**Kick-off: standard-size waterproof steering servo**

Our customer builds steering sets for a large maker of 1/10 electric off-road cars, and its prices are reopened every year. It wants a geared position servo that bolts into the existing chassis. This is a cheap product, so parts and assembly minutes matter more than features. Volume is 200,000 a year.

**Performance at 6 V**
- 0.29 N·m at stall and 0.1 N·m sustained, which is a 0.5 kg pull on a 20 mm horn.
- 360°/s unloaded, or 60° in 0.17 s.
- ±60° for command pulses of 1 to 2 ms, fifty a second. Hard limits no further than 105° each way.
- Free play at the output of 1° or less.
- 4.2 W at stall, from a 4.8 to 6 V receiver supply. No drive when the pulses cease.

**Fit**
- It drops into a 41 × 20.5 mm opening in a 2 mm plate, and is held through four 4.5 mm holes on 48.5 × 10 mm.
- The car leaves 30 mm below the mounting face, 17 mm above it and 61 mm along it.
- The horn needs a 25-tooth spline, 5.9 mm across with 3.5 mm showing, and is held by a 2.6 mm tapping screw.
- The lead is 300 mm long, with a three-socket plug at 2.54 mm pitch.
- Mass with the lead is 45 g at most.

**Environment**
Outdoor use in mud, rain and puddles, with IP67 as the aim. The customer's repair desk must be able to open and reclose it.

**Making it**
In house or at regular suppliers we have die casting, sheet-metal work, stamping, turning and milling, sintering, plastics and rubber moulding, gear cutting from module 0.3 up, circuit-board assembly, printing and die cutting. Catalogue parts are welcome.

The designer's answer:

## What the opening and the horn ask for

The body has to pass a 41 × 20.5 mm opening. I make it 40.5 × 20 mm with walls of about 1.15 mm, which leaves a room of 38.2 × 17.7 mm. That width governs the motor and every wheel.

At stall the horn pushes 0.29 N·m / 20 mm = 14.5 N, well above the case. The sustained pull is 0.5 kg × 9.81 = 4.9 N, or 0.1 N·m. The output turns at 360°/s = 60 rpm. A small brushed motor runs near 15,500 rpm, so the reduction can be 258:1 at most, less what the shaft seal's drag takes.

## Choices in a 17.7 mm wide room

| Choice | Taken | Alternative | Why it loses |
|---|---|---|---|
| Motor, 16 × 17 mm | upright under a gear deck | lying along the case | saves about 2 mm of height and needs a right-angle stage |
| Reduction | four spur stages | three | 6.3:1 each; on an 11-tooth, module 0.5 pinion the last wheel is 35 mm across |
| Second gear's pin | in line with the motor shaft, on a tower | beside the shaft | must clear a 1.74 mm pinion radius and a 0.75 mm pin radius, so 2.5 mm aside; its 15.1 mm wheel can move only 1.3 mm |
| Gear pins | held in deck and roof | held in the deck only | see below |
| Output bearing | bronze bush and moulded spigot | two ball bearings | less play, but dearer |
| Position sensing | potentiometer on the output | counter on the motor | loses its place at power-off |
| Seams | gaskets and screws | glue | can't be reopened for repair |

## Getting 247:1 onto three lines

Motor, centre pin and output stand at x = -10.25, -1.25 and 9.75 mm on the long centre line. The first and third gears share the centre pin. The second gear turns above the motor pinion; its bell-shaped hub covers a tower that roofs the pinion and carries the pin. A window in the tower lets the first gear reach the pinion.

| Stage | Teeth | Module | Torque after it at stall |
|---|---|---|---|
| 1 | 9:50 | 0.3 | 0.011 N·m |
| 2 | 11:48 | 0.3 | 0.041 N·m |
| 3 | 10:35 | 0.4 | 0.13 N·m |
| 4 | 11:32 | 0.5 | 0.33 N·m |

The torques take 88% per greased stage: 0.0022 N·m × 247 × 0.88⁴ = 0.33 N·m. I estimate 0.30 N·m at the spline after seal drag and wiring loss. Speed is 15,500 / 247 = 62.8 rpm, or 377°/s, before seal drag. Wheels of 51 and 49 teeth would give 257:1 and 362°/s, which almost any seal drag brings below 360°/s. With 50 and 48 teeth the seal may take 4%; the teeth are cut fuller, so the centres stay at 9 mm. Module 0.3 is our finest cutter, so the first two stages use it. The output gear is 17.2 mm across and nearly fills the room.

## Keeping the centres together under load

The last pinion pushes with 0.13 N·m / 2.75 mm = 47 N. The centre pin is 1.5 mm hardened steel, held over a 12.15 mm span. It bends 47 × 12.15³ / (48 × 205,000 × 0.249) = 0.03 mm, or about 0.04 mm with the second gear's push on the wheel, which acts the same way. Held only in the deck, it would lean more than 0.15 mm at the third gear's wheel, so both pins also stand in close sockets in the roof.

The output runs in a 6 × 9 × 2 mm oil-filled bush above and on a 5 mm spigot below. At stall the horn loads the bush with 14.5 × 12.3 / 7.85 = 23 N, about 2 MPa on 6 × 2 mm. The potentiometer floats 0.15 mm sideways, so it carries no tooth force.

The output gear's tab meets two roof lugs at ±95°. Driven into them at stall, it presses with 0.33 N·m / 6.1 mm = 54 N.

## Keeping water out at every opening

- **Shaft:** a 1 mm O-ring in a 0.85 mm space, squeezed 15%.
- **Two seams:** a 0.96 mm high gasket in 0.75 mm, squeezed 22%. Screw posts land on corner pads, so the squeeze doesn't depend on screw torque.
- **Four screws:** 0.6 mm O-rings in 0.45 mm glands, squeezed 25%.
- **Lead:** bonded in a rubber grommet that is wedged in the cover's end wall.

## Materials and processes at 200,000 a year

| Piece | Material | Process | What it asks of the shape |
|---|---|---|---|
| Top case, middle case, bottom cover | PA6-GF30 | injection moulding | draft, even walls; bearing seats of the top case on one core |
| Output, second and first gears | acetal | injection moulding | both tooth rows of a compound gear in one mould half |
| Third gear | PA6-GF30 | injection moulding | recessed web |
| Motor pinion | brass C360 | turned, reamed, hobbed | teeth open at both ends |
| Seam gaskets (2) | silicone | compression moulding | parted between the sealing lines |
| Grommet | NBR | compression moulding | side core for the lead |
| Control board | FR4 | etched, reflowed, varnished | all components on one side |
| Label | PET film | die cut | plain outline |

Moulding gives the tower, seats, spigot and stops without further operations. The third gear is glass-filled because both its rows are heavily loaded: nominal root stress is estimated at 45 and 42 MPa at stall.

Bought parts are the motor, potentiometer, two dowel pins, bush, O-rings, tapping screws and the lead with its plug.

## Lead, board and inner wires

The board lies beside the motor, bonded to the cover on two pegs. It compares the pulse with the potentiometer and drives the motor through a bridge, which opens when the pulses cease. In a long stall it halves the drive.

The flat lead leaves 2.6 mm above the underside. Its grommet makes the body 42.9 mm long there, so the servo goes into the plate tilted, grommet first. Three folded wires to the potentiometer and two looped ones to the motor are long enough to solder with the cover open.

## Building it and opening it again

1. Press the tower pin into the middle case. Slide the first gear in under the tower's roof and press the centre pin through it.
2. Press the pinion onto the motor; push the motor in from below and bond it. Fit the potentiometer and its screw.
3. Grease, then fit the second gear, output gear and third gear from above.
4. Fit the O-ring and bush in the top case, lay the upper gasket and close the top.
5. Fit the lead, grommet, board and lower gasket in the cover, solder the inner wires and close.
6. Drive four 28 mm screws from below, through the cover and middle case into the top case. Test, then label.

For repair, the same four screws release the top case and give access to the gears. The first gear stays caught under the tower until the centre pin is pulled. The motor is bonded and isn't meant to be replaced.

## Check against the brief

| Target | Verdict |
|---|---|
| 0.29 N·m at stall | to be tested; 0.30 estimated, only if greased |
| 0.1 N·m sustained | to be tested; a third of stall torque, but heat in the sealed case isn't worked out |
| 360°/s | to be tested, and may fall short; 377°/s from the motor's rated speed leaves 4% for seal drag, which may cost up to 9% |
| ±60° on command, no drive without pulses | to be tested once the control software runs |
| Hard limits within 105° | met, 95° |
| Play of 1° or less | **missed**, about 1.5° |
| 4.2 W at stall | to be tested; 0.7 A × 6 V leaves no margin, and the board's 10 mA adds 0.06 W, while the resistance of lead and bridge lowers the current by an amount that isn't worked out. If the total is above 4.2 W, the controller must cap the current, which costs torque |
| Opening 41 × 20.5 mm | to be tried; 20 mm wide, and an estimated 40.85 mm of length when tilted in |
| 30 below, 17 above, 61 mm along | met: 27.2, 15.0 and 55 mm |
| Holes, spline, horn screw, lead, plug | met as drawn or specified; the seal's ramp fills the lowest 0.15 mm of the spline's roots |
| 45 g | to be weighed; about 40 g estimated |
| IP67 | to be tested, in dust and for 30 minutes under 1 m of water; nothing shows yet that it keeps out splashes or shallow water, let alone water at depth |
| Reopening for repair | opening met, four screws; whether it seals again once reclosed is to be tested |
| Cheap | not costed; parts and assembly minutes have to be priced before release |

The play is 0.55° from the teeth, 0.55° from the output bearings and 0.4° from the gear bores. Ball bearings would recover part of it, at a price I don't think this product bears. Before release the customer must agree to that, or pay for 1°: a ball bearing at the spigot, whose clearance causes nearly all of the output bearings' 0.55°, and also closer teeth or gear bores, because 0.5° has to go and a ball bearing keeps a little play.

Also before release, speed and stall torque must be measured with the seal fitted. The seal may cost up to 9%, 0.03 of 0.33 N·m, and the 247:1 reduction leaves it 4%. Past that, the reduction must come down again, by the 2% or so that torque still allows, from 0.296 to 0.29 N·m; past 6%, the customer must accept less speed or allow a motor above 4.2 W. None of these further changes is in the model yet: it has the 247:1 reduction, the plain spigot without a ball bearing, and the present tooth play and gear bores.

Other weak spots:
- There is no clutch, so a crash reaches the teeth. The customer must tell us whether its steering has a servo saver; if not, the horn needs one.
- With centres 0.08 mm open, local root stress in the acetal is estimated at up to 61 MPa at stall, close to its yield of about 65. Stall must stay occasional, and we have yet to ask the customer how often the steering stalls. Fatigue, and the lower yield in a warm case, must then be worked out; if the teeth don't last, the last three gears need wider faces, or the second and output gears a stronger material.
- Bores within 0.01 to 0.02 mm need precision moulds, proved on first shots.

design.py (build123d, millimetres) builds the pieces and their assembly, and ends with product, the parts list, where each made piece names the folder of its shop programs. Its other words: bodies: what moves as one, the first standing still; joins: how the copies of a body hold; joints: a tree, each at 0 in the pose drawn; stops: copies that meet at the end of a range; couples: gears, screws, belts and cables; cables: drawn only; order: each copy with the way it comes from, and how far; show: about six seconds of the product at work; part_of: the larger machine; yearly: how many are made in a year; spec: the ratings, loads, sizes and flows of such a product; drives: what moves each axis; tools: tool points with their payload; tolerances: datums, sizes and fits that matter, by piece. Part 1 of 2:

FILE: design.py
"""Standard waterproof RC servo, 3 kg cm: three-part case, four spur stages, potentiometer feedback."""

from collections import namedtuple
from math import acos, cos, degrees, radians, sin, tan

from build123d import *


# Case. Its three parts share one origin, the middle of the underside; heights are measured from there.
LENGTH, WIDTH, CORNER_R = 40.5, 20, 1
DRAFT, ROOF_DRAFT = 0.6, 2
WALL, INSIDE_R, CHAMFER = 1.1, 0.4, 0.3
LOWER_SEAM_Z = 4.5
UPPER_SEAM_Z = 24
DECK_Z, DECK_T = 22.4, 1.2  # the gear deck lies sunk under the upper seam
UNDER_DECK_Z = DECK_Z - DECK_T
FOOT_R = 0.5
NOTCH_H, NOTCH_D, NOTCH_L = 1.8, 4.8, 3.4  # counterbores for the screw heads, open at the corners

# Mounting tabs: standard servo pattern, for a 41 x 20.5 chassis opening
TAB_SPAN, TAB_W, TAB_Z, TAB_T, TAB_R = 55, 17.8, 27.2, 2.3, 1.2
MOUNT_PITCH_X, MOUNT_PITCH_Y, MOUNT_D = 48.5, 10, 4.5
TAB_RIB_W, TAB_RIB_H, TAB_RIB_L, TAB_RIB_NOSE_H = 1.5, 1.9, 3.7, 1

# Roof
SHOULDER_Z, SHOULDER_R = 36.2, 0.7
SLOPE_X, SLOPE_ANGLE = -8.5, 15  # the shoulder falls toward the motor end
BEVEL_X, BEVEL_ANGLE = 18.1, 55  # and is bevelled at the output end
PLATEAU_Z, PLATEAU_W, PLATEAU_X = 37, 17.6, -0.3
PANEL_Z, PANEL_W, PANEL_X0, PANEL_X1, RAMP_ANGLE = 37.3, 17, -13.2, -1.6, 42
RAMP_CREST_R, RAMP_FOOT_R, RAMP_TOE_L, RAMP_TOE_ANGLE = 1.2, 4, 1.2, 20
TONGUE_X, TONGUE_R, TONGUE_GAP = -1.3, 2.1, 1.2
CROWN_R = 0.25
DIMPLE_X, DIMPLE_PITCH, DIMPLE_D, DIMPLE_DEPTH = 2.2, 10.2, 2.4, 0.4
TONGUE_DIMPLE_D, TONGUE_DIMPLE_DEPTH = 1.2, 0.1
STEP_D, STEP_H, STEP_R = 13.4, 0.4, 0.3
BOSS_FOOT_D, BOSS_D, BOSS_Z, BOSS_R, BOSS_BLEND = 11.2, 10.4, 38.7, 0.9, 0.7
LABEL_L, LABEL_W, LABEL_T, LABEL_X, LABEL_R = 10.2, 15.4, 0.1, -7.55, 0.3

# Both seams: the lower part has a lip, a rim and a gasket in the groove between them; the upper part's flat face presses on it
ROOM_L, ROOM_W, ROOM_R = 38.2, 17.7, 0.65
LIP_PLAY, LIP_T, LIP_H, COVER_LIP_T, COVER_LIP_H, LEAD_IN = 0.1, 1, 1.3, 0.85, 1.9, 0.2
GROOVE_W, GROOVE_H, SEAM_GAP = 0.7, 0.75, 0.2
GASKET_W, GASKET_H, GASKET_R = 0.5, 0.96, 0.24
GASKET_GROW = GROOVE_W / 2 - LIP_PLAY

# Case screws, with washer heads that seat round the glands of their O-rings
SCREW_PITCH_X, SCREW_PITCH_Y, POST_R, TOP_POST_R, POST_PLAY = 35, 14.4, 2, 1.75, 0.3
SCREW_D, SCREW_L, SCREW_THREAD_L, SCREW_HEAD_D, SCREW_HEAD_H, SCREW_WASHER_D = 2, 28, 8, 3.8, 1.6, 4.6
SCREW_CLEAR_D, SCREW_PILOT_D, SCREW_WAIST_Z = 2.3, 1.7, 23
SCREW_PILOT_DEPTHS = 8.4, 9.4  # at the motor end and at the output end
SCREW_RING_BORE, SCREW_RING_CORD, SCREW_GLAND_D, SCREW_GLAND_H = 1.9, 0.6, 3.4, 0.45

# Gear train: module, teeth of pinion and wheel, their profile shifts, and each one's backlash in modules
Stage = namedtuple("Stage", "module pinion wheel pinion_shift wheel_shift backlash")
STAGE_1 = Stage(0.3, 9, 50, 0.3, 0.23, 0.08)
STAGE_2 = Stage(0.3, 11, 48, 0.32, 0.21, 0.08)
STAGE_3 = Stage(0.4, 10, 35, 0.3, -0.3, 0.06)
STAGE_4 = Stage(0.5, 11, 32, 0.36, 0.18, 0.05)
PRESSURE_ANGLE = 20
ROOT_FILLET = 0.4  # in modules, where flank and root meet
OUTPUT_X, OUTPUT_CENTRES, PIN_CENTRES = 9.75, 11, 9
CENTRE_X = OUTPUT_X - OUTPUT_CENTRES
MOTOR_X = CENTRE_X - PIN_CENTRES
END_PLAY, THRUST_PLAY = 0.1, 0.15  # at each face of the two gears on the centre pin, and of the other two
CRUSH, CRUSH_RIB_R = 0.09, 0.12  # bush and potentiometer sit on ribs, this much tight across

# Gear pins: pressed into the middle case, and a push fit in round sockets of the roof
PIN_D, PIN_SEAT_D, PIN_SOCKET_D, GEAR_BORE = 1.5, 1.49, 1.51, 1.53
CENTRE_PIN_L, TOWER_PIN_L, PIN_BOSS_D, PIN_TOP_Z, PIN_END_ROOM, SOCKET_Z = 16, 9, 3.6, 36.3, 0.2, 34.8

# Compound gears; wheels that overlap stay 0.2 apart at the ends of their play
GEAR_1_Z, GEAR_1_FACE, GEAR_1_ROOM_D, LIP_GAP = 22.75, 1, 16.2, 5
GEAR_2_Z, GEAR_2_FACE, GEAR_2_ROOM_D = 24.3, 1.8, 15.7
GEAR_3_Z, GEAR_3_FACE = 26.65, 3.1
GEAR_1_H, GEAR_2_H, GEAR_3_H = GEAR_3_Z - END_PLAY - GEAR_1_Z, SOCKET_Z - THRUST_PLAY - GEAR_2_Z, SOCKET_Z - END_PLAY - GEAR_3_Z
BELL_D, BELL_BORE, BELL_H, BELL_DEPTH, BELL_DRAFT = 10, 8.3, 6.7, 5.7, 6  # gear 2's hub covers the tower
GEAR_3_RIM_BORE, GEAR_3_HUB_D, GEAR_3_RECESS = 10.2, 4, 1.3
PINION_Z, PINION_L, PINION_BORE = 22, 2.5, 1.48  # reamed H7, a press fit on the motor's h6 shaft

# Output gear
OUTPUT_Z, OUTPUT_FACE, OUTPUT_RIM_BORE = 26.5, 4.5, 12
OUTPUT_WEB_Z, OUTPUT_WEB_T = 27.8, 1.8
HUB_D, HUB_Z, JOURNAL_D, SEAL_RAMP_ANGLE = 7.1, 34.85, 5.95, 20
SPLINE_TEETH, SPLINE_D, SPLINE_ROOT_D, SPLINE_Z, SPLINE_TIP_Z = 25, 5.9, 5.4, 38.1, 42.2  # standard 25T servo spline
HORN_HOLE_D, HORN_HOLE_DEPTH = 2.2, 7.4  # blind, for a 2.6 tapping screw
TRAVEL = 95  # each way from centre
STOP_TAB_W, STOP_TAB_R, STOP_TAB_Z = 1.8, 7.3, 33.6
STOP_LUG_T, STOP_LUG_R, STOP_LUG_Z = 1.8, 4.9, 31.6

# Output bearings and seal; the seal, which only swings, is squeezed 15%
BUSH_BORE, BUSH_D, BUSH_L, BUSH_SEAT_D = 6, 9, 2, 9.1
BUSH_Z = HUB_Z + THRUST_PLAY
SHAFT_RING_BORE, SHAFT_RING_CORD, GLAND_D, GLAND_H, SHAFT_HOLE_D = 6, 1, 7.65, 1.15, 6.2
PEDESTAL_D, SPIGOT_D, SPIGOT_Z, SPIGOT_BORE = 5.8, 5, 29.8, 5.08  # the nylon spigot swells by 0.02 in damp air
DECK_RIB_W, DECK_RIB_H = 0.9, 1.8

# Tower over the motor pinion; its window lets gear 1 in over the lip
TOWER_D, TOWER_ROOF_Z, TOWER_WINDOW_X, TOWER_POST_D, SHUT_OFF = 7, 26.5, 0.85, 4.2, 3

# Motor
MOTOR_D, MOTOR_CAN_L, MOTOR_L, MOTOR_CAP_D, MOTOR_EDGE_R, MOTOR_Z = 16, 14.8, 17, 14.6, 0.8, 20
MOTOR_BOSS_D, MOTOR_BOSS_H, MOTOR_SHAFT_D = 5, 1.2, 1.5
MOTOR_TAG_X, MOTOR_TAG_PITCH, MOTOR_TAG_L = 3, 10, 1.6
MOTOR_SEAT_D, MOTOR_POCKET_D, MOTOR_PAD_GAP, BAY_X = 5.02, 16.4, 0.3, -4.2

# Potentiometer: it floats sideways on its shaft, so that spigot and bush carry the output; two ribs on its key stop it turning
POT_D, POT_H, POT_BUSH_D, POT_BUSH_H, POT_Z, POT_FLOAT = 12, 5, 4.4, 1.5, 20, 0.15
POT_SHAFT_D, POT_FLATS, POT_SHAFT_Z = 3, 2, 33
POT_KEY_W, POT_KEY_R, POT_RIB_X, POT_TAG_R, POT_TAG_PITCH, POT_TAG_L = 7, 7, 5.6, 6.4, 2.5, 2
POT_POCKET_H, POT_SCREW_R, POT_SCREW_L, POT_SCREW_HEAD_D = 2.4, 8.2, 5, 6
POT_SCREW_ANGLE, POT_SCREW_PILOT_D, POT_PILOT_RUN_OUT = 145, 1.65, 0.5
POT_SCREW_AT = OUTPUT_X + POT_SCREW_R * cos(radians(POT_SCREW_ANGLE)), POT_SCREW_R * sin(radians(POT_SCREW_ANGLE))
POT_SCREW_Z = POT_Z - POT_H - END_PLAY  # its head seats on the boss and only retains the potentiometer
SLIP = 0.1

# Board, parts downward, on two pegs of the cover and bonded to its lip; holes are given as seen from the parts' side
BOARD_L, BOARD_W, BOARD_T, BOARD_R, BOARD_X = 17, 17.2, 1, 1, 6.75
BOARD_Z = LOWER_SEAM_Z + COVER_LIP_H
LEDGE_X, LEDGE_W, LEDGE_REACH, BOARD_PLAY = 11, 1.2, 0.85, 0.2
PEG_D, PEG_H, PEG_HOLE_D, PEG_POST_D = 1.2, 1.4, 1.5, 2.4
PEG_HOLES = [(6.6, -6.8), (6.6, 6.8)]
WIRE_HOLE_D = 0.8
LEAD_HOLES = [(6.5, -2.1), (6.5, 0), (6.5, 2.1)]  # ground, plus, signal
POT_PADS = [(3.3, POT_TAG_PITCH), (3.3, 0), (3.3, -POT_TAG_PITCH)]  # on the back: ground, wiper, reference
MOTOR_HOLES = [(-2.8, 6.05), (-2.8, 2.6)]

# Lead, grommet and plug
WIRE_D, WIRE_PITCH, INNER_WIRE_D, LEAD_LEAN = 1.25, 1.2, 0.7, 20
LEAD_Z = 2.6  # through the cover, so low that the servo tilts into its chassis opening
FOLD_X, FOLD_R, LOOP_Y = 3, 2.4, -0.3  # the inner wires' spare length
GROMMET_W, GROMMET_H, GROMMET_FLANGE, GROMMET_NOSE = 5.2, 2.8, 0.8, 2.4
GROMMET_SQUEEZE, GROMMET_GRIP, LEAD_WEB_T = 0.25, 0.1, 0.3  # a side, in the notch and on the lead
PLUG_L, PLUG_W, PLUG_T, PLUG_PITCH, PLUG_CHAMFER = 14, 7.9, 2.7, 2.54, 0.6  # JR servo plug
CONTACT_L, CONTACT_W, CONTACT_PIN, PLUG_FRONT_T, PLUG_WINDOW_L = 11, 1.6, 0.7, 0.8, 6.5
PLUG_AT, PLUG_YAW, PLUG_LEAN = (4.6, 12.1, 25.4), 8.5, 14

UP = Align.CENTER, Align.CENTER, Align.MIN
DOWN = Align.CENTER, Align.CENTER, Align.MAX


def level(z, x=0):
    """A sketch plane at height z, centred on the shaft at x."""
    return Plane(origin=(x, 0, z))


def screw_places():
    return GridLocations(SCREW_PITCH_X, SCREW_PITCH_Y, 2, 2)


def room_outline(grow=0.0, posts=0.0):
    """The inside of the case walls, grown all round, less four screw posts of that radius."""
    with BuildSketch() as outline:
        RectangleRounded(ROOM_L + 2 * grow, ROOM_W + 2 * grow, max(ROOM_R + grow, 0.2))
        if posts:
            with GridLocations(SCREW_PITCH_X + 4 * posts, SCREW_PITCH_Y + 4 * posts, 2, 2):
                RectangleRounded(6 * posts, 6 * posts, posts, mode=Mode.SUBTRACT)
    return outline.sketch


def ribbed_seat(diameter, held_d, ribs):
    """A hole with crush ribs, which grip a part of held_d whatever the moulding's scatter."""
    with BuildSketch() as seat:
        Circle(diameter / 2)
        with PolarLocations((held_d - CRUSH) / 2 + CRUSH_RIB_R, ribs, 180 / ribs):
            Circle(CRUSH_RIB_R, mode=Mode.SUBTRACT)
    return seat.sketch


def polar(radius, angle):
    return radius * cos(radians(angle)), radius * sin(radians(angle))


def involute_outline(module, teeth, shift, backlash, turn=0.0):
    """Spur teeth whose round roots are filleted into the flanks, the first on +x and turned by so many pitches."""
    pitch_r = module * teeth / 2
    base_r = pitch_r * cos(radians(PRESSURE_ANGLE))
    tip_r, root_r = pitch_r + module * (1 + shift), pitch_r - module * (1.25 - shift)
    foot_r = root_r + module / 4
    start_r = max(base_r, foot_r)
    thickness = module * (radians(90) + 2 * shift * tan(radians(PRESSURE_ANGLE)) - backlash)

    def roll(radius):
        angle = acos(base_r / radius)
        return tan(angle) - angle

    flank = [(r, degrees(thickness / (2 * pitch_r) + roll(pitch_r) - roll(r))) for r in (start_r, (start_r + tip_r) / 2, tip_r)]
    foot, tip, pitch = flank[0][1], flank[-1][1], 360 / teeth
    with BuildLine(mode=Mode.PRIVATE) as tooth:
        for side in (-1, 1):
            ThreePointArc(*(polar(r, side * half) for r, half in flank))
            if foot_r < start_r:
                Line(polar(foot_r, side * foot), polar(start_r, side * foot))
        Line(polar(tip_r, -tip), polar(tip_r, tip))
        ThreePointArc(polar(foot_r, foot), polar(root_r, pitch / 2), polar(foot_r, pitch - foot))
    with BuildSketch() as outline:
        make_face([edge.rotate(Axis.Z, pitch * (k + turn)) for k in range(teeth) for edge in tooth.edges()])
        fillet(outline.vertices().sort_by_distance((0, 0))[:2 * teeth], ROOT_FILLET * module)
    return outline.sketch


def pinion_outline(stage, turn=0.0):
    return involute_outline(stage.module, stage.pinion, stage.pinion_shift, stage.backlash, turn)


def wheel_outline(stage, turn=0.0):
    return involute_outline(stage.module, stage.wheel, stage.wheel_shift, stage.backlash, turn)


def web_recess(hub_d, rim_d, z, depth):
    """The hollow between a wheel's hub and rim, from its face at z."""
    with BuildPart() as recess:
        with BuildSketch(level(z)):
            Circle(rim_d / 2)
            Circle(hub_d / 2, mode=Mode.SUBTRACT)
        extrude(amount=depth)
        fillet(recess.edges().group_by(Axis.Z)[-1 if depth > 0 else 0], INSIDE_R)
    return recess.part


def shoulder_profile(inset=0.0):
    """The roof from the side, sloping at one end and bevelled at the other."""
    end, top = LENGTH / 2 + 1, SHOULDER_Z - inset
    slope_x = SLOPE_X + inset * tan(radians(SLOPE_ANGLE / 2))
    bevel_x = BEVEL_X - inset * tan(radians(BEVEL_ANGLE / 2))
    with BuildSketch(Plane.XZ) as profile:
        Polygon((-end, 0), (end, 0), (end, top - (end - bevel_x) * tan(radians(BEVEL_ANGLE))), (bevel_x, top),
                (slope_x, top), (-end, top - (end + slope_x) * tan(radians(SLOPE_ANGLE))), align=None)
    return profile.sketch


def panel_profile(inset=0.0):
    """The label panel from the side; its ramp is rounded at the crest and runs out into the shoulder's slope."""
    ramp, slope = tan(radians(RAMP_ANGLE)), tan(radians(SLOPE_ANGLE))
    top, bottom = PANEL_Z - inset, TAB_Z + TAB_T + 3
    crest = PANEL_X0 + inset * tan(radians(RAMP_ANGLE / 2)), top
    run = (PANEL_Z - SHOULDER_Z + (SLOPE_X - PANEL_X0) * slope) / (ramp - slope)
    foot = crest[0] - run, top - run * ramp
    toe = foot[0] - RAMP_TOE_L, foot[1] - RAMP_TOE_L * tan(radians(RAMP_TOE_ANGLE))
    with BuildSketch(Plane.XZ) as profile:
        Polygon(toe, (toe[0], bottom - inset), (PANEL_X1 - inset, bottom - inset), (PANEL_X1 - inset, top), crest, foot, align=None)
        for corner, radius in ((crest, RAMP_CREST_R), (foot, RAMP_FOOT_R)):
            fillet(profile.vertices().sort_by_distance(corner)[0], radius)
    return profile.sketch


def seam_lip(z, height, posts):
    """The locating lip on a seam's lower part, before it is hollowed; at the corners it leaves pads for the upper part's screw posts."""
    with BuildPart() as lip:
        extrude(level(z) * room_outline(-LIP_PLAY, posts=posts + POST_PLAY), height)
        chamfer(lip.edges().group_by(Axis.Z)[-1], LEAD_IN)
        extrude(level(z) * room_outline(-LIP_PLAY), SEAM_GAP)
    return lip.part


def seam_groove(z):
    """The gasket's groove round the foot of the lip, up to the upper part's face."""
    with BuildPart() as groove:
        with BuildSketch(level(z + SEAM_GAP)):
            add(room_outline(GROOVE_W - LIP_PLAY))
            add(room_outline(-LIP_PLAY), mode=Mode.SUBTRACT)
        extrude(amount=-GROOVE_H)
    return groove.part


def pin_lead_in(diameter, align):
    """The countersink at the mouth of a gear pin's hole, which runs up or down from there."""
    radii = diameter / 2 + LEAD_IN, diameter / 2
    Cone(*(radii if align == UP else radii[::-1]), LEAD_IN, align=align, mode=Mode.SUBTRACT)


def make_top_case():
    roof_z = SHOULDER_Z - WALL + END_PLAY
    with BuildPart() as case:
        with BuildSketch(level(TAB_Z)) as girth:
            RectangleRounded(LENGTH, WIDTH, CORNER_R)
        extrude(amount=PANEL_Z - TAB_Z, taper=ROOF_DRAFT)
        extrude(shoulder_profile(), WIDTH, both=True, mode=Mode.INTERSECT)
        roof = [face for face in case.faces() if face.normal_at().Z > 0.5]
        fillet([edge for face in roof for edge in face.edges() if sum(edge in other.edges() for other in roof) == 1], SHOULDER_R)
        extrude(girth.sketch, UPPER_SEAM_Z + SEAM_GAP - TAB_Z, taper=DRAFT)

        # Plateau round the output, notched for the tongue
        with BuildPart() as plateau:
            bevel = tan(radians(BEVEL_ANGLE))
            with BuildSketch(Plane.XZ):
                Polygon((PLATEAU_X, SHOULDER_Z - WALL / 2), (BEVEL_X + WALL / 2 / bevel, SHOULDER_Z - WALL / 2),
                        (BEVEL_X - (PLATEAU_Z - SHOULDER_Z) / bevel, PLATEAU_Z), (PLATEAU_X, PLATEAU_Z), align=None)
            extrude(amount=PLATEAU_W / 2, both=True)
            with Locations((TONGUE_X, 0, SHOULDER_Z)):
                Cylinder(TONGUE_R + TONGUE_GAP, 4 * WALL, mode=Mode.SUBTRACT)
            fillet(plateau.faces().sort_by(Axis.Z)[-1].edges(), CROWN_R)
            with Locations((DIMPLE_X, 0, PLATEAU_Z)), GridLocations(0, DIMPLE_PITCH, 1, 2):
                Cone(DIMPLE_D / 2 - DIMPLE_DEPTH, DIMPLE_D / 2, DIMPLE_DEPTH, align=DOWN, mode=Mode.SUBTRACT)

        # Label panel with its ramp and tongue
        with BuildPart() as panel:
            extrude(panel_profile(), PANEL_W / 2, both=True)
            with BuildSketch(level(PANEL_Z, TONGUE_X)):
                SlotCenterPoint((-TONGUE_R / 2, 0), (0, 0), 2 * TONGUE_R)
            extrude(amount=SHOULDER_Z - WALL - PANEL_Z)
            crown = [face for face in panel.faces() if face.normal_at().Z > 0.5]
            rim = [edge for face in crown for edge in face.edges() if sum(edge in other.edges() for other in crown) == 1]
            fillet(ShapeList(rim).sort_by(Axis.Z)[1:], CROWN_R)
            with Locations((TONGUE_X, 0, PANEL_Z)):
                Cylinder(TONGUE_DIMPLE_D / 2, TONGUE_DIMPLE_DEPTH, align=DOWN, mode=Mode.SUBTRACT)

        # Stepped boss
        with BuildSketch(Plane.XZ.shift_origin((OUTPUT_X, 0, PLATEAU_Z))) as boss:
            corners = [(STEP_D / 2, STEP_H), (BOSS_FOOT_D / 2, STEP_H + CROWN_R), (BOSS_D / 2, BOSS_Z - PLATEAU_Z)]
            Polygon((0, -STEP_H), (STEP_D / 2, -STEP_H), *corners, (0, BOSS_Z - PLATEAU_Z), align=None)
            for corner, radius in zip(corners, (STEP_R, BOSS_BLEND, BOSS_R)):
                fillet(boss.vertices().sort_by_distance(corner)[0], radius)
        revolve(axis=Axis((OUTPUT_X, 0, 0), (0, 0, 1)))

        # Mounting tabs and their ribs
        with BuildSketch(level(TAB_Z)):
            RectangleRounded(TAB_SPAN, TAB_W, TAB_R)
        extrude(amount=TAB_T, taper=ROOF_DRAFT)
        with BuildPart() as rib:
            with BuildSketch(Plane.XZ.shift_origin((0, 0, TAB_Z + TAB_T))) as side:
                root, tip = LENGTH / 2 - WALL / 2, LENGTH / 2 + TAB_RIB_L
                Polygon((root, 0), (tip, 0), (tip - TAB_RIB_NOSE_H / 2, TAB_RIB_NOSE_H), (root, TAB_RIB_H), align=None)
                fillet(side.vertices().sort_by(Axis.X)[-2], TAB_RIB_NOSE_H)
                mirror(about=Plane.YZ)
            extrude(amount=TAB_RIB_W / 2, both=True)
        with Locations((0, 0, TAB_Z)), GridLocations(MOUNT_PITCH_X, MOUNT_PITCH_Y, 2, 2):
            Cylinder(MOUNT_D / 2, TAB_T, align=UP, mode=Mode.SUBTRACT)

        # Gear room
        with BuildPart(mode=Mode.SUBTRACT):
            extrude(shoulder_profile(SHOULDER_Z - roof_z), WIDTH, both=True)
            extrude(panel_profile(WALL), PANEL_W / 2 - WALL, both=True)
            extrude(level(UPPER_SEAM_Z + LIP_H) * room_outline(posts=TOP_POST_R), PANEL_Z - UPPER_SEAM_Z, taper=DRAFT, mode=Mode.INTERSECT)
        extrude(level(UPPER_SEAM_Z) * room_outline(posts=TOP_POST_R), LIP_H, mode=Mode.SUBTRACT)
        for end, depth in zip((-1, 1), SCREW_PILOT_DEPTHS):
            with Locations((end * SCREW_PITCH_X / 2, 0, UPPER_SEAM_Z + SEAM_GAP)), GridLocations(0, SCREW_PITCH_Y, 1, 2):
                Cone(SCREW_PILOT_D / 2, SCREW_PILOT_D / 2 - depth * tan(radians(DRAFT)), depth, align=UP, mode=Mode.SUBTRACT)
                Cone(SCREW_D / 2, SCREW_D / 2 - CHAMFER, CHAMFER, align=UP, mode=Mode.SUBTRACT)

        # Pin sockets; the two pins also dowel the top case to the deck
        with Locations((CENTRE_X, 0, SOCKET_Z), (MOTOR_X, 0, SOCKET_Z)):
            Cone(PIN_BOSS_D / 2 - CHAMFER, PIN_BOSS_D / 2, PANEL_Z - WALL - SOCKET_Z + END_PLAY, align=UP)
            Cylinder(PIN_SOCKET_D / 2, PIN_TOP_Z + PIN_END_ROOM - SOCKET_Z, align=UP, mode=Mode.SUBTRACT)
            pin_lead_in(PIN_SOCKET_D, UP)

        # Stop lugs
        with BuildSketch(level(STOP_LUG_Z, OUTPUT_X)):
            with Locations(Rot(Z=TRAVEL) * Pos(STOP_LUG_R, STOP_TAB_W / 2)):
                Rectangle(ROOM_W / 2 - STOP_LUG_R + 0.3, STOP_LUG_T, align=Align.MIN)
            mirror(about=Plane.XZ)
        extrude(amount=roof_z + END_PLAY - STOP_LUG_Z)

        # Bush seat, O-ring gland and shaft hole
        extrude(level(roof_z, OUTPUT_X) * ribbed_seat(BUSH_SEAT_D, BUSH_D, 8), BUSH_Z + BUSH_L - roof_z, mode=Mode.SUBTRACT)
        with Locations((OUTPUT_X, 0, roof_z)):
            Cone(BUSH_D / 2 + LEAD_IN, BUSH_D / 2 - LEAD_IN, 2 * LEAD_IN, align=UP, mode=Mode.SUBTRACT)
            for diameter, top in ((GLAND_D, BUSH_Z + BUSH_L + GLAND_H), (SHAFT_HOLE_D, BOSS_Z)):
                Cylinder(diameter / 2, top - roof_z, align=UP, mode=Mode.SUBTRACT)
        with Locations((OUTPUT_X, 0, BUSH_Z + BUSH_L)):
            Cone(GLAND_D / 2 + LEAD_IN * tan(radians(30)), GLAND_D / 2, LEAD_IN, align=UP, mode=Mode.SUBTRACT)
    return case.part


def make_middle_case():
    ledge_z = BOARD_Z + BOARD_T + BOARD_PLAY
    foot_z, lip_z = LOWER_SEAM_Z + SEAM_GAP, UPPER_SEAM_Z + LIP_H
    with BuildPart() as case:
        with BuildSketch(level(foot_z)):
            RectangleRounded(LENGTH, WIDTH, CORNER_R)
        extrude(amount=UPPER_SEAM_Z - foot_z, taper=DRAFT)

        # Lip, gasket groove and the sunk gear deck; the lip is relieved for gears 1 and 2, and left out where that makes it thin
        add(seam_lip(UPPER_SEAM_Z, LIP_H, TOP_POST_R))
        add(seam_groove(UPPER_SEAM_Z), mode=Mode.SUBTRACT)
        with BuildSketch(level(DECK_Z)):
            add(room_outline(-LIP_PLAY - LIP_T, posts=POST_R))
            for x, diameter in ((CENTRE_X, GEAR_1_ROOM_D), (MOTOR_X, GEAR_2_ROOM_D)):
                with Locations((x, 0)):
                    Circle(diameter / 2)
        extrude(amount=lip_z - DECK_Z, mode=Mode.SUBTRACT)
        with Locations((CENTRE_X, 0, UPPER_SEAM_Z + SEAM_GAP)):
            Box(LIP_GAP, WIDTH, LIP_H, align=UP, mode=Mode.SUBTRACT)

        # Motor pocket and electronics bay, with ledges over the board
        extrude(level(foot_z) * room_outline(posts=POST_R), ledge_z - foot_z, taper=DRAFT, mode=Mode.SUBTRACT)
        with BuildPart(mode=Mode.SUBTRACT) as bay:
            with BuildSketch(level(foot_z)):
                add(room_outline(posts=POST_R))
                split(bisect_by=Plane.YZ.offset(BAY_X))
                with Locations((MOTOR_X, 0)):
                    Circle(MOTOR_POCKET_D / 2 + WALL - END_PLAY, mode=Mode.SUBTRACT)
            extrude(amount=UNDER_DECK_Z - foot_z, taper=DRAFT)
            upright_edges = bay.edges().filter_by(lambda edge: ledge_z + 1 < edge.center().Z < UNDER_DECK_Z - 1)
            corners = [edge for edge in upright_edges
                       if not (BAY_X + INSIDE_R < edge.center().X < ROOM_L / 2 - INSIDE_R and abs(edge.center().Y) < ROOM_W / 2 - INSIDE_R)]
            fillet(bay.edges().group_by(Axis.Z)[-1] + corners, INSIDE_R)
        with BuildPart(mode=Mode.SUBTRACT) as pocket:
            with BuildSketch(level(BOARD_Z, MOTOR_X)):
                Circle(MOTOR_POCKET_D / 2)
            extrude(amount=UNDER_DECK_Z - BOARD_Z, taper=DRAFT)
            fillet(pocket.edges().sort_by(Axis.Z)[-1], INSIDE_R)
        with BuildSketch(level(UNDER_DECK_Z)):
            with Locations((LEDGE_X, 0)), GridLocations(0, ROOM_W, 1, 2):
                Rectangle(LEDGE_W, 2 * LEDGE_REACH)
        extrude(amount=ledge_z - UNDER_DECK_Z, taper=DRAFT)
        for x, z in ((MOTOR_X, MOTOR_Z), (OUTPUT_X, POT_Z)):
            with Locations((x, 0, z)):
                Cylinder(TOWER_D / 2, UNDER_DECK_Z - z, align=UP)

        # Tower: it roofs the motor pinion, opens toward gear 1 and carries the pin of gear 2
        tower_z = GEAR_2_Z + BELL_DEPTH - THRUST_PLAY
        with BuildPart():
            with BuildSketch(level(DECK_Z, MOTOR_X)):
                Circle(TOWER_D / 2)
                split(bisect_by=Plane.YZ.offset(TOWER_WINDOW_X), keep=Keep.BOTTOM)
            extrude(amount=TOWER_ROOF_Z + WALL - DECK_Z, taper=DRAFT)
            with BuildSketch(level(TOWER_ROOF_Z, MOTOR_X)):
                Circle(TOWER_POST_D / 2)
            extrude(amount=tower_z - TOWER_ROOF_Z, taper=DRAFT)
        add(tower_room(), mode=Mode.SUBTRACT)

        # Pin seats; the centre pin's boss is relieved for the motor's edge
        with BuildPart():
            boss_z = PIN_TOP_Z - CENTRE_PIN_L - WALL
            with Locations((CENTRE_X, 0, boss_z)):
                Cylinder(PIN_BOSS_D / 2, GEAR_1_Z - END_PLAY - boss_z, align=UP)
            with BuildPart(mode=Mode.SUBTRACT) as relief:
                with Locations((MOTOR_X, 0, MOTOR_Z + THRUST_PLAY)):
                    Cylinder(MOTOR_D / 2 + THRUST_PLAY, MOTOR_L, align=DOWN)
                chamfer(relief.edges().sort_by(Axis.Z)[-1], MOTOR_EDGE_R * 0.7)
        for x, length, mouth_z in ((CENTRE_X, CENTRE_PIN_L, GEAR_1_Z - END_PLAY), (MOTOR_X, TOWER_PIN_L, tower_z)):
            with Locations((x, 0, mouth_z)):
                Cylinder(PIN_SEAT_D / 2, mouth_z - PIN_TOP_Z + length, align=DOWN, mode=Mode.SUBTRACT)
                pin_lead_in(PIN_SEAT_D, DOWN)

        # Ribbed pedestal and spigot for the output gear
        with BuildSketch(level(DECK_Z, OUTPUT_X)):
            Circle(PEDESTAL_D / 2)
        extrude(amount=OUTPUT_Z - THRUST_PLAY - DECK_Z, taper=DRAFT)
        with Locations((OUTPUT_X, 0, DECK_Z)):
            Box(DECK_RIB_W, ROOM_W - LIP_T, DECK_RIB_H, align=UP)
        with BuildPart() as spigot:
            with Locations((OUTPUT_X, 0, DECK_Z)):
                Cylinder(SPIGOT_D / 2, SPIGOT_Z - DECK_Z, align=UP)
            chamfer(spigot.edges().sort_by(Axis.Z)[-1], CHAMFER)

        # Potentiometer pocket, with its ribbed keyway and screw boss
        with BuildPart():
            with BuildSketch(level(UNDER_DECK_Z, OUTPUT_X)):
                Circle(POT_D / 2 + WALL)
                Rectangle(POT_D, POT_KEY_W + SLIP, align=(Align.MIN, Align.CENTER), mode=Mode.SUBTRACT)
                with Locations((POT_RIB_X, 0)), GridLocations(0, POT_KEY_W - CRUSH + 2 * CRUSH_RIB_R, 1, 2):
                    Circle(CRUSH_RIB_R)
            extrude(amount=POT_Z - POT_POCKET_H - UNDER_DECK_Z)
            with BuildSketch(level(UNDER_DECK_Z)), Locations(POT_SCREW_AT):
                Circle(SCREW_D + SLIP)
            extrude(amount=POT_SCREW_Z - UNDER_DECK_Z, taper=DRAFT)
            with BuildSketch(level(POT_SCREW_Z, OUTPUT_X)):
                Circle(POT_D / 2 + POT_FLOAT + SLIP / 2)
            extrude(amount=UNDER_DECK_Z - POT_SCREW_Z, taper=DRAFT, mode=Mode.SUBTRACT)
        with Locations((*POT_SCREW_AT, POT_SCREW_Z)):
            Cylinder(POT_SCREW_PILOT_D / 2, POT_SCREW_L + POT_PILOT_RUN_OUT, align=UP, mode=Mode.SUBTRACT)
        with Locations((OUTPUT_X, 0, POT_Z)):
            Cylinder(POT_BUSH_D / 2 + POT_FLOAT, POT_BUSH_H + END_PLAY, align=UP, mode=Mode.SUBTRACT)
            Cylinder(POT_SHAFT_D / 2 + POT_FLOAT, SPIGOT_Z - POT_Z, align=UP, mode=Mode.SUBTRACT)

        # Screw holes: their draft opens downward from the clearance size
        reach = SCREW_WAIST_Z - foot_z
        with Locations((0, 0, SCREW_WAIST_Z)), screw_places():
            Cone(SCREW_CLEAR_D / 2 + reach * tan(radians(DRAFT)), SCREW_CLEAR_D / 2, reach, align=DOWN, mode=Mode.SUBTRACT)
            Cylinder(SCREW_CLEAR_D / 2, lip_z - SCREW_WAIST_Z, align=UP, mode=Mode.SUBTRACT)
    return case.part


def tower_room():
    """The seat of the motor's boss, and the room for its pinion above."""
    seat_r, height = MOTOR_SEAT_D / 2, TOWER_ROOF_Z - UNDER_DECK_Z
    with BuildPart() as room:
        with Locations((MOTOR_X, 0, MOTOR_Z)):
            Cone(seat_r + CHAMFER, seat_r, CHAMFER, align=UP)
            Cylinder(seat_r, UNDER_DECK_Z - MOTOR_Z, align=UP)
        with Locations((MOTOR_X, 0, UNDER_DECK_Z)):
            Cone(seat_r, seat_r - height * tan(radians(SHUT_OFF)), height, align=UP)
    return room.part


def grommet_neck(grow=0.0, bottom=WALL, top=BOARD_Z):
    """The notch in the cover's end wall, seen from outside; its sides lean out and wedge the grommet."""
    half = GROMMET_W / 2 + grow
    lean = (top - bottom) * tan(radians(SHUT_OFF))
    with BuildSketch() as neck:
        Polygon((-half, bottom), (half, bottom), (half + lean, top), (-half - lean, top), align=None)
        fillet(neck.vertices().group_by(Axis.Y)[0], CORNER_R)
    return neck.sketch


def make_bottom_cover():
    with BuildPart() as cover:
        with BuildSketch(level(LOWER_SEAM_Z)):
            RectangleRounded(LENGTH, WIDTH, CORNER_R)
        extrude(amount=-LOWER_SEAM_Z, taper=DRAFT)
        fillet(cover.faces().sort_by(Axis.Z)[0].edges(), FOOT_R)
        add(seam_lip(LOWER_SEAM_Z, COVER_LIP_H, POST_R))
        add(seam_groove(LOWER_SEAM_Z), mode=Mode.SUBTRACT)

        # Tray, stepped in over the corner notches and relieved for the motor's can
        step_z = NOTCH_H + WALL - END_PLAY
        extrude(level(BOARD_Z) * room_outline(-LIP_PLAY - COVER_LIP_T, posts=POST_R), step_z - BOARD_Z, taper=DRAFT, mode=Mode.SUBTRACT)
        with BuildPart(mode=Mode.SUBTRACT) as tray:
            with BuildSketch(level(step_z)) as floor:
                Rectangle(ROOM_L - 2 * WALL, ROOM_W - 2 * WALL)
                with screw_places():
                    Circle(NOTCH_D / 2 + COVER_LIP_T, mode=Mode.SUBTRACT)
                fillet(floor.vertices(), INSIDE_R + END_PLAY)
            extrude(amount=WALL - step_z)
            fillet(tray.edges().group_by(Axis.Z)[0], INSIDE_R)
        with Locations((MOTOR_X, 0, MOTOR_Z - MOTOR_CAN_L - MOTOR_PAD_GAP)):
            Cylinder(MOTOR_D / 2 + THRUST_PLAY, COVER_LIP_H, align=UP, mode=Mode.SUBTRACT)

        # Corner notches, O-ring glands and screw holes
        with BuildSketch():
            with screw_places():
                Circle(NOTCH_D / 2)
            with GridLocations(LENGTH, WIDTH, 2, 2):
                Rectangle(2 * NOTCH_L, 2 * NOTCH_L)
        extrude(amount=NOTCH_H, mode=Mode.SUBTRACT)
        with screw_places():
            Cylinder(SCREW_GLAND_D / 2, NOTCH_H + SCREW_GLAND_H, align=UP, mode=Mode.SUBTRACT)
            Cylinder(SCREW_CLEAR_D / 2, BOARD_Z, align=UP, mode=Mode.SUBTRACT)

        # Pad behind the motor's rear bearing
        with Locations((MOTOR_X, 0, WALL)):
            Cylinder(MOTOR_BOSS_D / 2, MOTOR_Z - MOTOR_L - MOTOR_BOSS_H - WALL - MOTOR_PAD_GAP, align=UP)
            Cylinder(MOTOR_BOSS_D / 2 - 0.8, MOTOR_L, align=UP, mode=Mode.SUBTRACT)

        # Posts and pegs for the board, and the grommet's notch
        height = BOARD_Z - WALL
        with Locations(*((BOARD_X + x, -y, BOARD_Z) for x, y in PEG_HOLES)):
            Cone(PEG_POST_D / 2 + height * tan(radians(DRAFT)), PEG_POST_D / 2, height, align=DOWN)
            Cone(PEG_D / 2, PEG_D / 2 - SLIP, PEG_H, align=UP)
        with BuildSketch(Plane.YZ.offset(LENGTH / 2)):
            add(grommet_neck())
        extrude(amount=3 * WALL, both=True, mode=Mode.SUBTRACT)
    return cover.part


def make_output_gear():
    with BuildPart() as gear:
        extrude(wheel_outline(STAGE_4), OUTPUT_FACE)
        web_z = OUTPUT_WEB_Z - OUTPUT_Z
        add(web_recess(HUB_D, OUTPUT_RIM_BORE, 0, web_z), mode=Mode.SUBTRACT)
        add(web_recess(HUB_D, OUTPUT_RIM_BORE, OUTPUT_FACE, web_z + OUTPUT_WEB_T - OUTPUT_FACE), mode=Mode.SUBTRACT)
        with BuildSketch(level(OUTPUT_FACE)):
            Circle(HUB_D / 2)
        extrude(amount=HUB_Z - OUTPUT_Z - OUTPUT_FACE, taper=DRAFT)
        Cylinder(JOURNAL_D / 2, SPLINE_Z - OUTPUT_Z, align=UP)

        # Stop tab
        with BuildSketch(level(web_z + OUTPUT_WEB_T)):
            Rectangle(STOP_TAB_R, STOP_TAB_W, align=(Align.MIN, Align.CENTER))
        extrude(amount=STOP_TAB_Z - OUTPUT_WEB_Z - OUTPUT_WEB_T, taper=DRAFT)

        # Spline, with a lead-in at its tip; its roots ramp up to the journal, so that the O-ring meets no step
        pitch = 360 / SPLINE_TEETH
        flanks = ((SPLINE_ROOT_D, -0.42), (SPLINE_D, -0.14), (SPLINE_D, 0.14), (SPLINE_ROOT_D, 0.42))
        with BuildPart():
            with BuildSketch(level(SPLINE_Z - OUTPUT_Z)):
                Polygon(*(polar(d / 2, pitch * (k + at)) for k in range(SPLINE_TEETH) for d, at in flanks), align=None)
            extrude(amount=SPLINE_TIP_Z - SPLINE_Z)
            with Locations((0, 0, SPLINE_TIP_Z - OUTPUT_Z)):
                Cone(SPLINE_ROOT_D / 2 + SLIP / 2 + SPLINE_D * tan(radians(30)), SPLINE_ROOT_D / 2 + SLIP / 2, SPLINE_D, align=DOWN, mode=Mode.INTERSECT)
        with Locations((0, 0, SPLINE_Z - OUTPUT_Z)):
            Cone(JOURNAL_D / 2, JOURNAL_D / 2 - tan(radians(SEAL_RAMP_ANGLE)), 1, align=UP)
        with Locations((0, 0, SPLINE_TIP_Z - OUTPUT_Z)):
            Cone(HORN_HOLE_D / 2 - HORN_HOLE_DEPTH * tan(radians(DRAFT)), HORN_HOLE_D / 2, HORN_HOLE_DEPTH, align=DOWN, mode=Mode.SUBTRACT)

        # Bore for the deck's spigot, and the ribbed slot that turns the potentiometer without play
        Cylinder(SPIGOT_BORE / 2, SPIGOT_Z + 0.3 - OUTPUT_Z, align=UP, mode=Mode.SUBTRACT)
        with BuildSketch():
            Circle((POT_SHAFT_D + SLIP) / 2)
            Rectangle(2 * POT_SHAFT_D, POT_FLATS + SLIP, mode=Mode.INTERSECT)
            with GridLocations(POT_SHAFT_D / 2, POT_FLATS - CRUSH + 2 * CRUSH_RIB_R, 2, 2):
                Circle(CRUSH_RIB_R, mode=Mode.SUBTRACT)
        extrude(amount=POT_SHAFT_Z + 0.3 - OUTPUT_Z, mode=Mode.SUBTRACT)
    return gear.part


def make_gear_1():
    with BuildPart() as gear:
        extrude(wheel_outline(STAGE_1, turn=0.5), GEAR_1_FACE)
        extrude(pinion_outline(STAGE_2), GEAR_1_H)
        Cylinder(GEAR_BORE / 2, GEAR_1_H, align=UP, mode=Mode.SUBTRACT)
    return gear.part


def make_gear_2():
    with BuildPart() as gear:
        extrude(wheel_outline(STAGE_2), GEAR_2_FACE)
        with BuildSketch():
            Circle(BELL_D / 2)
        extrude(amount=BELL_H, taper=DRAFT)
        fillet(gear.edges().sort_by(Axis.Z)[-1], INSIDE_R + WALL / 2)
        extrude(pinion_outline(STAGE_3), GEAR_2_H)
        with BuildPart(mode=Mode.SUBTRACT) as hollow:
            with BuildSketch():
                Circle(BELL_BORE / 2)
            extrude(amount=BELL_DEPTH, taper=BELL_DRAFT)
            fillet(hollow.edges().sort_by(Axis.Z)[-1], INSIDE_R)
        Cylinder(GEAR_BORE / 2, GEAR_2_H, align=UP, mode=Mode.SUBTRACT)
    return gear.part


def make_gear_3():
    with BuildPart() as gear:
        extrude(pinion_outline(STAGE_4, turn=0.5), GEAR_3_H)
        extrude(level(GEAR_3_H - GEAR_3_FACE) * wheel_outline(STAGE_3), GEAR_3_FACE)
        add(web_recess(GEAR_3_HUB_D, GEAR_3_RIM_BORE, GEAR_3_H, -GEAR_3_RECESS), mode=Mode.SUBTRACT)
        Cylinder(GEAR_BORE / 2, GEAR_3_H, align=UP, mode=Mode.SUBTRACT)
    return gear.part


def make_motor_pinion():
    with BuildPart() as pinion:
        extrude(pinion_outline(STAGE_1), PINION_L)
        Cylinder(PINION_BORE / 2, PINION_L, align=UP, mode=Mode.SUBTRACT)
        with Locations((0, 0, PINION_L)):
            end_r = STAGE_1.module * (STAGE_1.pinion / 2 + 1 + STAGE_1.pinion_shift) - LEAD_IN
            Cone(end_r + PINION_L, end_r, PINION_L, align=DOWN, mode=Mode.INTERSECT)
    return pinion.part


def make_seam_gasket():
    with BuildPart() as gasket:
        with BuildSketch(Plane.YZ):
            with Locations((ROOM_W / 2 + GASKET_GROW, 0)):
                RectangleRounded(GASKET_W, GASKET_H, GASKET_R)
        sweep(path=room_outline(GASKET_GROW).wire())
    return gasket.part


def make_grommet():
    """Its origin is that of the case; its top carries the gasket's groove across the notch, and the middle case presses on it."""
    inner, outer, top = ROOM_L / 2 - WALL, LENGTH / 2, LOWER_SEAM_Z + SEAM_GAP
    with BuildPart() as grommet:
        with BuildSketch(Plane.YZ.offset(inner)):
            add(grommet_neck(GROMMET_SQUEEZE, WALL - GROMMET_SQUEEZE, top))
        extrude(amount=outer - inner)
        for x, thickness, low, high in ((inner, -WALL, WALL, top), (outer, GROMMET_FLANGE, FOOT_R, LEAD_Z + GROMMET_H / 2 + SLIP)):
            with BuildSketch(Plane.YZ.offset(x)):
                add(grommet_neck(GROMMET_FLANGE, low, high))
            extrude(amount=thickness)
        with BuildSketch(Plane.YZ.offset(outer)):
            with Locations((0, LEAD_Z)):
                RectangleRounded(GROMMET_W + 2 * GROMMET_SQUEEZE, GROMMET_H, 1)
        extrude(amount=GROMMET_NOSE, taper=SHUT_OFF)
        add(seam_groove(LOWER_SEAM_Z), mode=Mode.SUBTRACT)
        add(grommet_passage(), mode=Mode.SUBTRACT)
    return grommet.part


def grommet_passage(reach=4):
    """The flat lead's way through the grommet, tight enough to seal it; bonded there, its pull goes by the inner flange into the wall."""
    with BuildPart() as passage:
        with BuildSketch(Plane.YZ.offset(LENGTH / 2)):
            with Locations((0, LEAD_Z)):
                Rectangle(2 * WIRE_PITCH, LEAD_WEB_T)
                with GridLocations(WIRE_PITCH, 0, 3, 1):
                    Circle(WIRE_D / 2 - GROMMET_GRIP)
        extrude(amount=reach, both=True)
    return passage.part


def make_control_board():
    with BuildPart() as board:
        with BuildSketch():
            RectangleRounded(BOARD_L, BOARD_W, BOARD_R)
            with Locations(*LEAD_HOLES, *MOTOR_HOLES):
                Circle(WIRE_HOLE_D / 2, mode=Mode.SUBTRACT)
            with Locations(*PEG_HOLES):
                Circle(PEG_HOLE_D / 2, mode=Mode.SUBTRACT)
        extrude(amount=BOARD_T)
    return board.part


def make_label():
    with BuildPart() as label:
        with BuildSketch():
            RectangleRounded(LABEL_L, LABEL_W, LABEL_R)
        extrude(amount=LABEL_T)
    return label.part


def make_motor():
    with BuildPart() as motor:
        Cylinder(MOTOR_D / 2, MOTOR_CAN_L, align=DOWN)
        fillet(motor.edges().sort_by(Axis.Z)[-1], MOTOR_EDGE_R)
        Cylinder(MOTOR_CAP_D / 2, MOTOR_L, align=DOWN)
        with Locations((0, 0, -MOTOR_L / 2)):
            Cylinder(MOTOR_BOSS_D / 2, MOTOR_L + 2 * MOTOR_BOSS_H)
        with Locations((MOTOR_TAG_X, 0, -MOTOR_L)), GridLocations(0, MOTOR_TAG_PITCH, 1, 2):
            Box(0.3, 1.5, MOTOR_TAG_L, align=DOWN)
        with Locations((0, 0, -MOTOR_L)):
            Cylinder(MOTOR_SHAFT_D / 2 + 0.02, 2 * MOTOR_L, align=UP, mode=Mode.SUBTRACT)
    return motor.part


def make_motor_shaft():
    with BuildPart() as shaft:
        with Locations((0, 0, END_PLAY - MOTOR_L)):
            Cylinder(MOTOR_SHAFT_D / 2, PINION_Z + PINION_L - MOTOR_Z + MOTOR_L - END_PLAY, align=UP)
        chamfer(shaft.edges().sort_by(Axis.Z)[-1], LEAD_IN)
    return shaft.part


def make_potentiometer():
    with BuildPart() as pot:
        with BuildSketch():
            Circle(POT_D / 2)
            Rectangle(POT_KEY_R, POT_KEY_W, align=(Align.MIN, Align.CENTER))
        extrude(amount=-POT_H)
        chamfer(pot.faces().sort_by(Axis.Z)[-1].edges(), CHAMFER)
        Cylinder(POT_BUSH_D / 2, POT_BUSH_H, align=UP)
        chamfer(pot.edges().sort_by(Axis.Z)[-1], 0.3)
        with Locations((POT_TAG_R, 0, -POT_H)), GridLocations(0, POT_TAG_PITCH, 1, 3):
            Box(0.3, 1.2, POT_TAG_L, align=DOWN)
        with Locations((0, 0, 1 - POT_H)):
            Cylinder(POT_SHAFT_D / 2 + 0.02, 2 * POT_H, align=UP, mode=Mode.SUBTRACT)
    return pot.part


def make_potentiometer_shaft():
    with BuildPart() as shaft:
        with Locations((0, 0, 1 + END_PLAY - POT_H)):
            Cylinder(POT_SHAFT_D / 2, POT_SHAFT_Z - POT_Z + POT_H - 1 - END_PLAY, align=UP)
        with Locations((0, 0, SPIGOT_Z - POT_Z)), GridLocations(0, POT_FLATS + POT_SHAFT_D, 1, 2):
            Box(POT_SHAFT_D, POT_SHAFT_D, POT_H, align=UP, mode=Mode.SUBTRACT)
        chamfer(shaft.faces().sort_by(Axis.Z)[-1].edges(), 0.3)
    return shaft.part


def make_pin(length):
    with BuildPart() as pin:
        Cylinder(PIN_D / 2, length, align=UP)
        chamfer(pin.edges().filter_by(GeomType.CIRCLE), 0.15)
    return pin.part


def make_output_bush():
    with BuildPart() as bush:
        Cylinder(BUSH_D / 2, BUSH_L, align=UP)
        Cylinder(BUSH_BORE / 2, BUSH_L, align=UP, mode=Mode.SUBTRACT)
        chamfer(bush.edges().filter_by(GeomType.CIRCLE), LEAD_IN)
    return bush.part


def make_o_ring(bore, cord):
    with BuildPart() as ring:
        Torus((bore + cord) / 2, cord / 2)
    return ring.part


def make_tapping_screw(length, washer_d):
    with BuildPart() as screw:
        Cylinder(SCREW_HEAD_D / 2, SCREW_HEAD_H, align=UP)
        fillet(screw.edges().sort_by(Axis.Z)[-1], 0.7)
        Cylinder(washer_d / 2, 0.5, align=UP)
        Cylinder(SCREW_D / 2, length, align=DOWN)
        chamfer(screw.edges().sort_by(Axis.Z)[0], 0.6)
        with BuildSketch(level(SCREW_HEAD_H)):
            Rectangle(2.2, 0.5)
            Rectangle(0.5, 2.2)
        extrude(amount=-1, mode=Mode.SUBTRACT)
    return screw.part


def make_plug_housing():
    """Along x from the wire end; the latch windows face +z."""
    with BuildPart() as plug:
        Box(PLUG_L, PLUG_W, PLUG_T, align=(Align.MIN, Align.CENTER, Align.CENTER))
        chamfer(plug.edges().filter_by(Axis.X).group_by(Axis.Z)[0], PLUG_CHAMFER)
        with GridLocations(0, PLUG_PITCH, 1, 3):
            Box(PLUG_L - PLUG_FRONT_T, CONTACT_W, CONTACT_W, align=(Align.MIN, Align.CENTER, Align.CENTER), mode=Mode.SUBTRACT)
            Box(PLUG_L, CONTACT_PIN + 0.3, CONTACT_PIN + 0.3, align=(Align.MIN, Align.CENTER, Align.CENTER), mode=Mode.SUBTRACT)
            with Locations((PLUG_L - PLUG_FRONT_T - PLUG_WINDOW_L, 0, 0)):
                Box(PLUG_WINDOW_L, CONTACT_W, PLUG_T, align=(Align.MIN, Align.CENTER, Align.MIN), mode=Mode.SUBTRACT)
                with Locations((PLUG_WINDOW_L / 2 + 0.3, 0, CONTACT_W / 2)):  # latch finger
                    Box(PLUG_WINDOW_L / 2 - 0.3, CONTACT_W - 0.5, 0.3, align=(Align.MIN, Align.CENTER, Align.MIN))
    return plug.part


def make_plug_contact():
    with BuildPart() as contact:
        Box(CONTACT_L, CONTACT_W, CONTACT_W, align=(Align.MIN, Align.CENTER, Align.CENTER))
        with Locations((CONTACT_L, 0, 0)):
            Box(PLUG_WINDOW_L, CONTACT_PIN, CONTACT_PIN, align=(Align.MAX, Align.CENTER, Align.CENTER), mode=Mode.SUBTRACT)
    return contact.part

BOARD_PLACE = Location((BOARD_X, 0, BOARD_Z + BOARD_T), (180, 0, 0))
PLUG_PLACE = Pos(PLUG_AT) * Rot(Z=180 - PLUG_YAW) * Rot(X=PLUG_LEAN - 90)
CONTACT_X = PLUG_L - PLUG_FRONT_T - CONTACT_L

if __name__ == "__main__":
    gasket, contact, screw = make_seam_gasket(), make_plug_contact(), make_tapping_screw(SCREW_L, SCREW_WASHER_D)
    screw_ring = make_o_ring(SCREW_RING_BORE, SCREW_RING_CORD)
    assembly = Compound(children=[
        Location() * make_middle_case(),  # Middle case-1
        Location() * make_top_case(),  # Top case-1
        Location() * make_bottom_cover(),  # Bottom cover-1
        Location((OUTPUT_X, 0, OUTPUT_Z)) * make_output_gear(),  # Output gear-1
        Location((CENTRE_X, 0, GEAR_3_Z)) * make_gear_3(),  # Third gear-1
        Location((MOTOR_X, 0, GEAR_2_Z)) * make_gear_2(),  # Second gear-1
        Location((CENTRE_X, 0, GEAR_1_Z)) * make_gear_1(),  # First gear-1
        Location((MOTOR_X, 0, PINION_Z)) * make_motor_pinion(),  # Motor pinion-1
        Location((MOTOR_X, 0, MOTOR_Z)) * make_motor(),  # Motor-1
        Location((MOTOR_X, 0, MOTOR_Z)) * make_motor_shaft(),  # Motor shaft-1
        Location((CENTRE_X, 0, PIN_TOP_Z - CENTRE_PIN_L)) * make_pin(CENTRE_PIN_L),  # Centre pin-1
        Location((MOTOR_X, 0, PIN_TOP_Z - TOWER_PIN_L)) * make_pin(TOWER_PIN_L),  # Tower pin-1
        Location((OUTPUT_X, 0, BUSH_Z)) * make_output_bush(),  # Output bush-1
        Location((OUTPUT_X, 0, BUSH_Z + BUSH_L + GLAND_H / 2)) * make_o_ring(SHAFT_RING_BORE, SHAFT_RING_CORD),  # Shaft O-ring-1
        Location((OUTPUT_X, 0, POT_Z)) * make_potentiometer(),  # Potentiometer-1
        Location((OUTPUT_X, 0, POT_Z)) * make_potentiometer_shaft(),  # Potentiometer shaft-1
        Location((*POT_SCREW_AT, POT_SCREW_Z), (180, 0, 0)) * make_tapping_screw(POT_SCREW_L, POT_SCREW_HEAD_D),  # Potentiometer screw-1
        BOARD_PLACE * make_control_board(),  # Control board-1
        Location() * make_grommet(),  # Grommet-1
        *[Location((0, 0, z + SEAM_GAP - GROOVE_H / 2)) * gasket for z in (UPPER_SEAM_Z, LOWER_SEAM_Z)],  # Seam gasket
        *[place * Location((0, 0, NOTCH_H), (180, 0, 0)) * screw for place in screw_places()],  # Case screw
        *[place * Location((0, 0, NOTCH_H + SCREW_GLAND_H / 2)) * screw_ring for place in screw_places()],  # Screw O-ring
        Location((LABEL_X, 0, PANEL_Z)) * make_label(),  # Label-1
        PLUG_PLACE * make_plug_housing(),  # Plug housing-1
        *[PLUG_PLACE * Pos(CONTACT_X, k * PLUG_PITCH) * contact for k in (-1, 0, 1)],  # Plug contact
    ])

# The lead's middle line, from the grommet twice round the case to the plug
LEAD_WAY = [
    (28.2, 4.7, 3.6), (25.4, 11.3, 6.2), (18, 13.3, 9.2), (2, 15.8, 15.6), (-10, 17.2, 18.4), (-17.5, 13.4, 20.4), (-21.3, 8.8, 22),
    (-23.3, 0, 22.9), (-23.7, -6.5, 23.4), (-21.9, -10.7, 23.6), (-18.3, -13, 22.9), (-12.2, -14.4, 21.2), (1, -14.8, 18.8), (8.4, -14.2, 16.6),
    (15.1, -12.7, 14.4), (20.5, -10.6, 13.4), (23, -6.5, 13.6), (23.3, 2, 14), (22.2, 8.8, 15), (17, 11.5, 16), (0, 10.9, 16.6),
    (-16, 11.6, 16.6), (-21.1, 9.8, 16.6), (-23.5, 2, 16.6), (-24.3, -3.5, 16.2), (-23.4, -8, 15.8), (-20.8, -11.1, 15.4), (-16.4, -12.3, 15.7),
    (-2.2, -12.3, 18), (11.7, -12.2, 21.9), (17.6, -11.7, 23.8), (22.1, -8.5, 24.3), (22.5, 0, 24.4), (22, 8.8, 24.4), (17.5, 11.5, 24.5),
]
POWER_COLOURS = "#a8562c plastic", "#e63a24 plastic", "#ee7440 plastic"  # brown ground, red plus, orange signal


def wire(diameter, finish, points, first, last, fixed):
    """A wire through points, which leaves along first and arrives along last; fixed: its way at some of the others."""
    points = [Vector(point) for point in points]
    ways = [Vector(first), *((b - a).normalized() + (c - b).normalized() for a, b, c in zip(points, points[1:], points[2:])), Vector(last)]
    ways = [Vector(fixed.get(k, way)) for k, way in enumerate(ways)]
    return {"d": diameter, "finish": finish, "through": [["case", tuple(point), tuple(way.normalized())] for point, way in zip(points, ways)]}


def on_board(hole, z):
    return (BOARD_PLACE * Pos(*hole, z)).position


def upright(point):
    lean = radians(LEAD_LEAN) if point[1] < -WIDTH / 2 - 2 else 0
    return Vector(0, sin(lean), cos(lean))


def lead_wire(k):
    """One core of the flat lead: it bends down from the board, lies flat in the grommet, twists upright, and fans out into the plug."""
    side = (1 - k) * WIRE_PITCH
    in_plug = [(PLUG_PLACE * Pos(x, (k - 1) * pitch)).position for x, pitch in ((-6, WIRE_PITCH), (0, PLUG_PITCH), (CONTACT_X, PLUG_PITCH))]
    twist = [Vector(-0.6, 0, 0.8), Vector(-0.2, -0.25, 0.95)]
    points = [on_board(LEAD_HOLES[k], BOARD_T), *((x, side, LEAD_Z) for x in (ROOM_L / 2 - 2 * WALL, LENGTH / 2, LENGTH / 2 + GROMMET_NOSE)),
              *(Vector(point) + (twist[i] if i < len(twist) else upright(point)) * side for i, point in enumerate(LEAD_WAY)), *in_plug]
    return wire(WIRE_D, POWER_COLOURS[k], points, (0, 0, -1), in_plug[2] - in_plug[1], dict.fromkeys((1, 2, 3), (1, 0, 0)))


def pot_wire(k):
    """Folded in the bay, and long enough to be soldered to the board with the cover open."""
    tag = Vector(OUTPUT_X + POT_TAG_R, (k - 1) * POT_TAG_PITCH, POT_Z - POT_H - POT_TAG_L + INNER_WIRE_D / 2)
    pad = on_board(POT_PADS[k], -INNER_WIRE_D / 2)
    bends = [(FOLD_X, pad.Z + 2 * FOLD_R), (FOLD_X - FOLD_R, pad.Z + FOLD_R), (FOLD_X, pad.Z)]
    points = [tag, *((x, tag.Y, z) for x, z in bends), pad]
    ways = {1: (-1, 0, 0), 2: (0, 0, -1), 3: (1, 0, 0)}
    return wire(INNER_WIRE_D, ("black plastic", "yellow plastic", "red plastic")[k], points, (-1, 0, 0), (1, 0, 0), ways)


def motor_wire(k):
    """Looped on the cover's floor and up into the board, long enough to be soldered to the motor with the cover open."""
    tag = Vector(MOTOR_X + MOTOR_TAG_X, (0.5 - k) * MOTOR_TAG_PITCH, MOTOR_Z - MOTOR_L - MOTOR_TAG_L + INNER_WIRE_D / 2)
    hole = on_board(MOTOR_HOLES[k], BOARD_T)
    x, radius = hole.X + hole.Z - tag.Z, LOOP_Y - hole.Y
    points = [tag, (x, LOOP_Y + radius, tag.Z), (x + radius, LOOP_Y, tag.Z), (x, hole.Y, tag.Z), hole]
    ways = {1: (1, 0, 0), 2: (0, -1, 0), 3: (-1, 0, 0)}
    return wire(INNER_WIRE_D, ("red plastic", "black plastic")[k], points, (1, 0, 0), (0, 0, 1), ways)


def copies(name, count):
    return [f"{name}-{k + 1}" for k in range(count)]


def hinge(name, x, z):
    return {"name": name, "type": "hinge", "on": "case", "moves": name, "at": [x, 0, z], "axis": [0, 0, 1]}


def mesh(follows, drive, stage, pinion, wheel):
    return {"follows": follows, "drive": drive, "ratio": -stage.wheel / stage.pinion, "between": [pinion, wheel]}


def fit(at, diameter, band, position=None):
    """A bore or journal that is held to plus or minus band, and within a zone of that diameter."""
    return {"at": at, "d": diameter, "size": [-band, band], **({"position": position} if position else {})}


def thrust_face(x, z):
    return {"at": [x, 0, z], "place": 0.04}


CASE_PLASTIC = {"material": "PA6-GF30", "finish": "#303036 plastic"}
MOTOR = "brushed DC motor 16 x 17, 6 V, 15500 rpm, 0.7 A and 0.0022 N m at stall"
POTENTIOMETER = "servo potentiometer 12 mm, 5k linear, 220 deg, flatted 3 mm shaft"
PLUG = "servo lead 300 mm, 26 AWG, with JR connector for supply and signal, 3 sockets at 2.54 mm, 3 A"
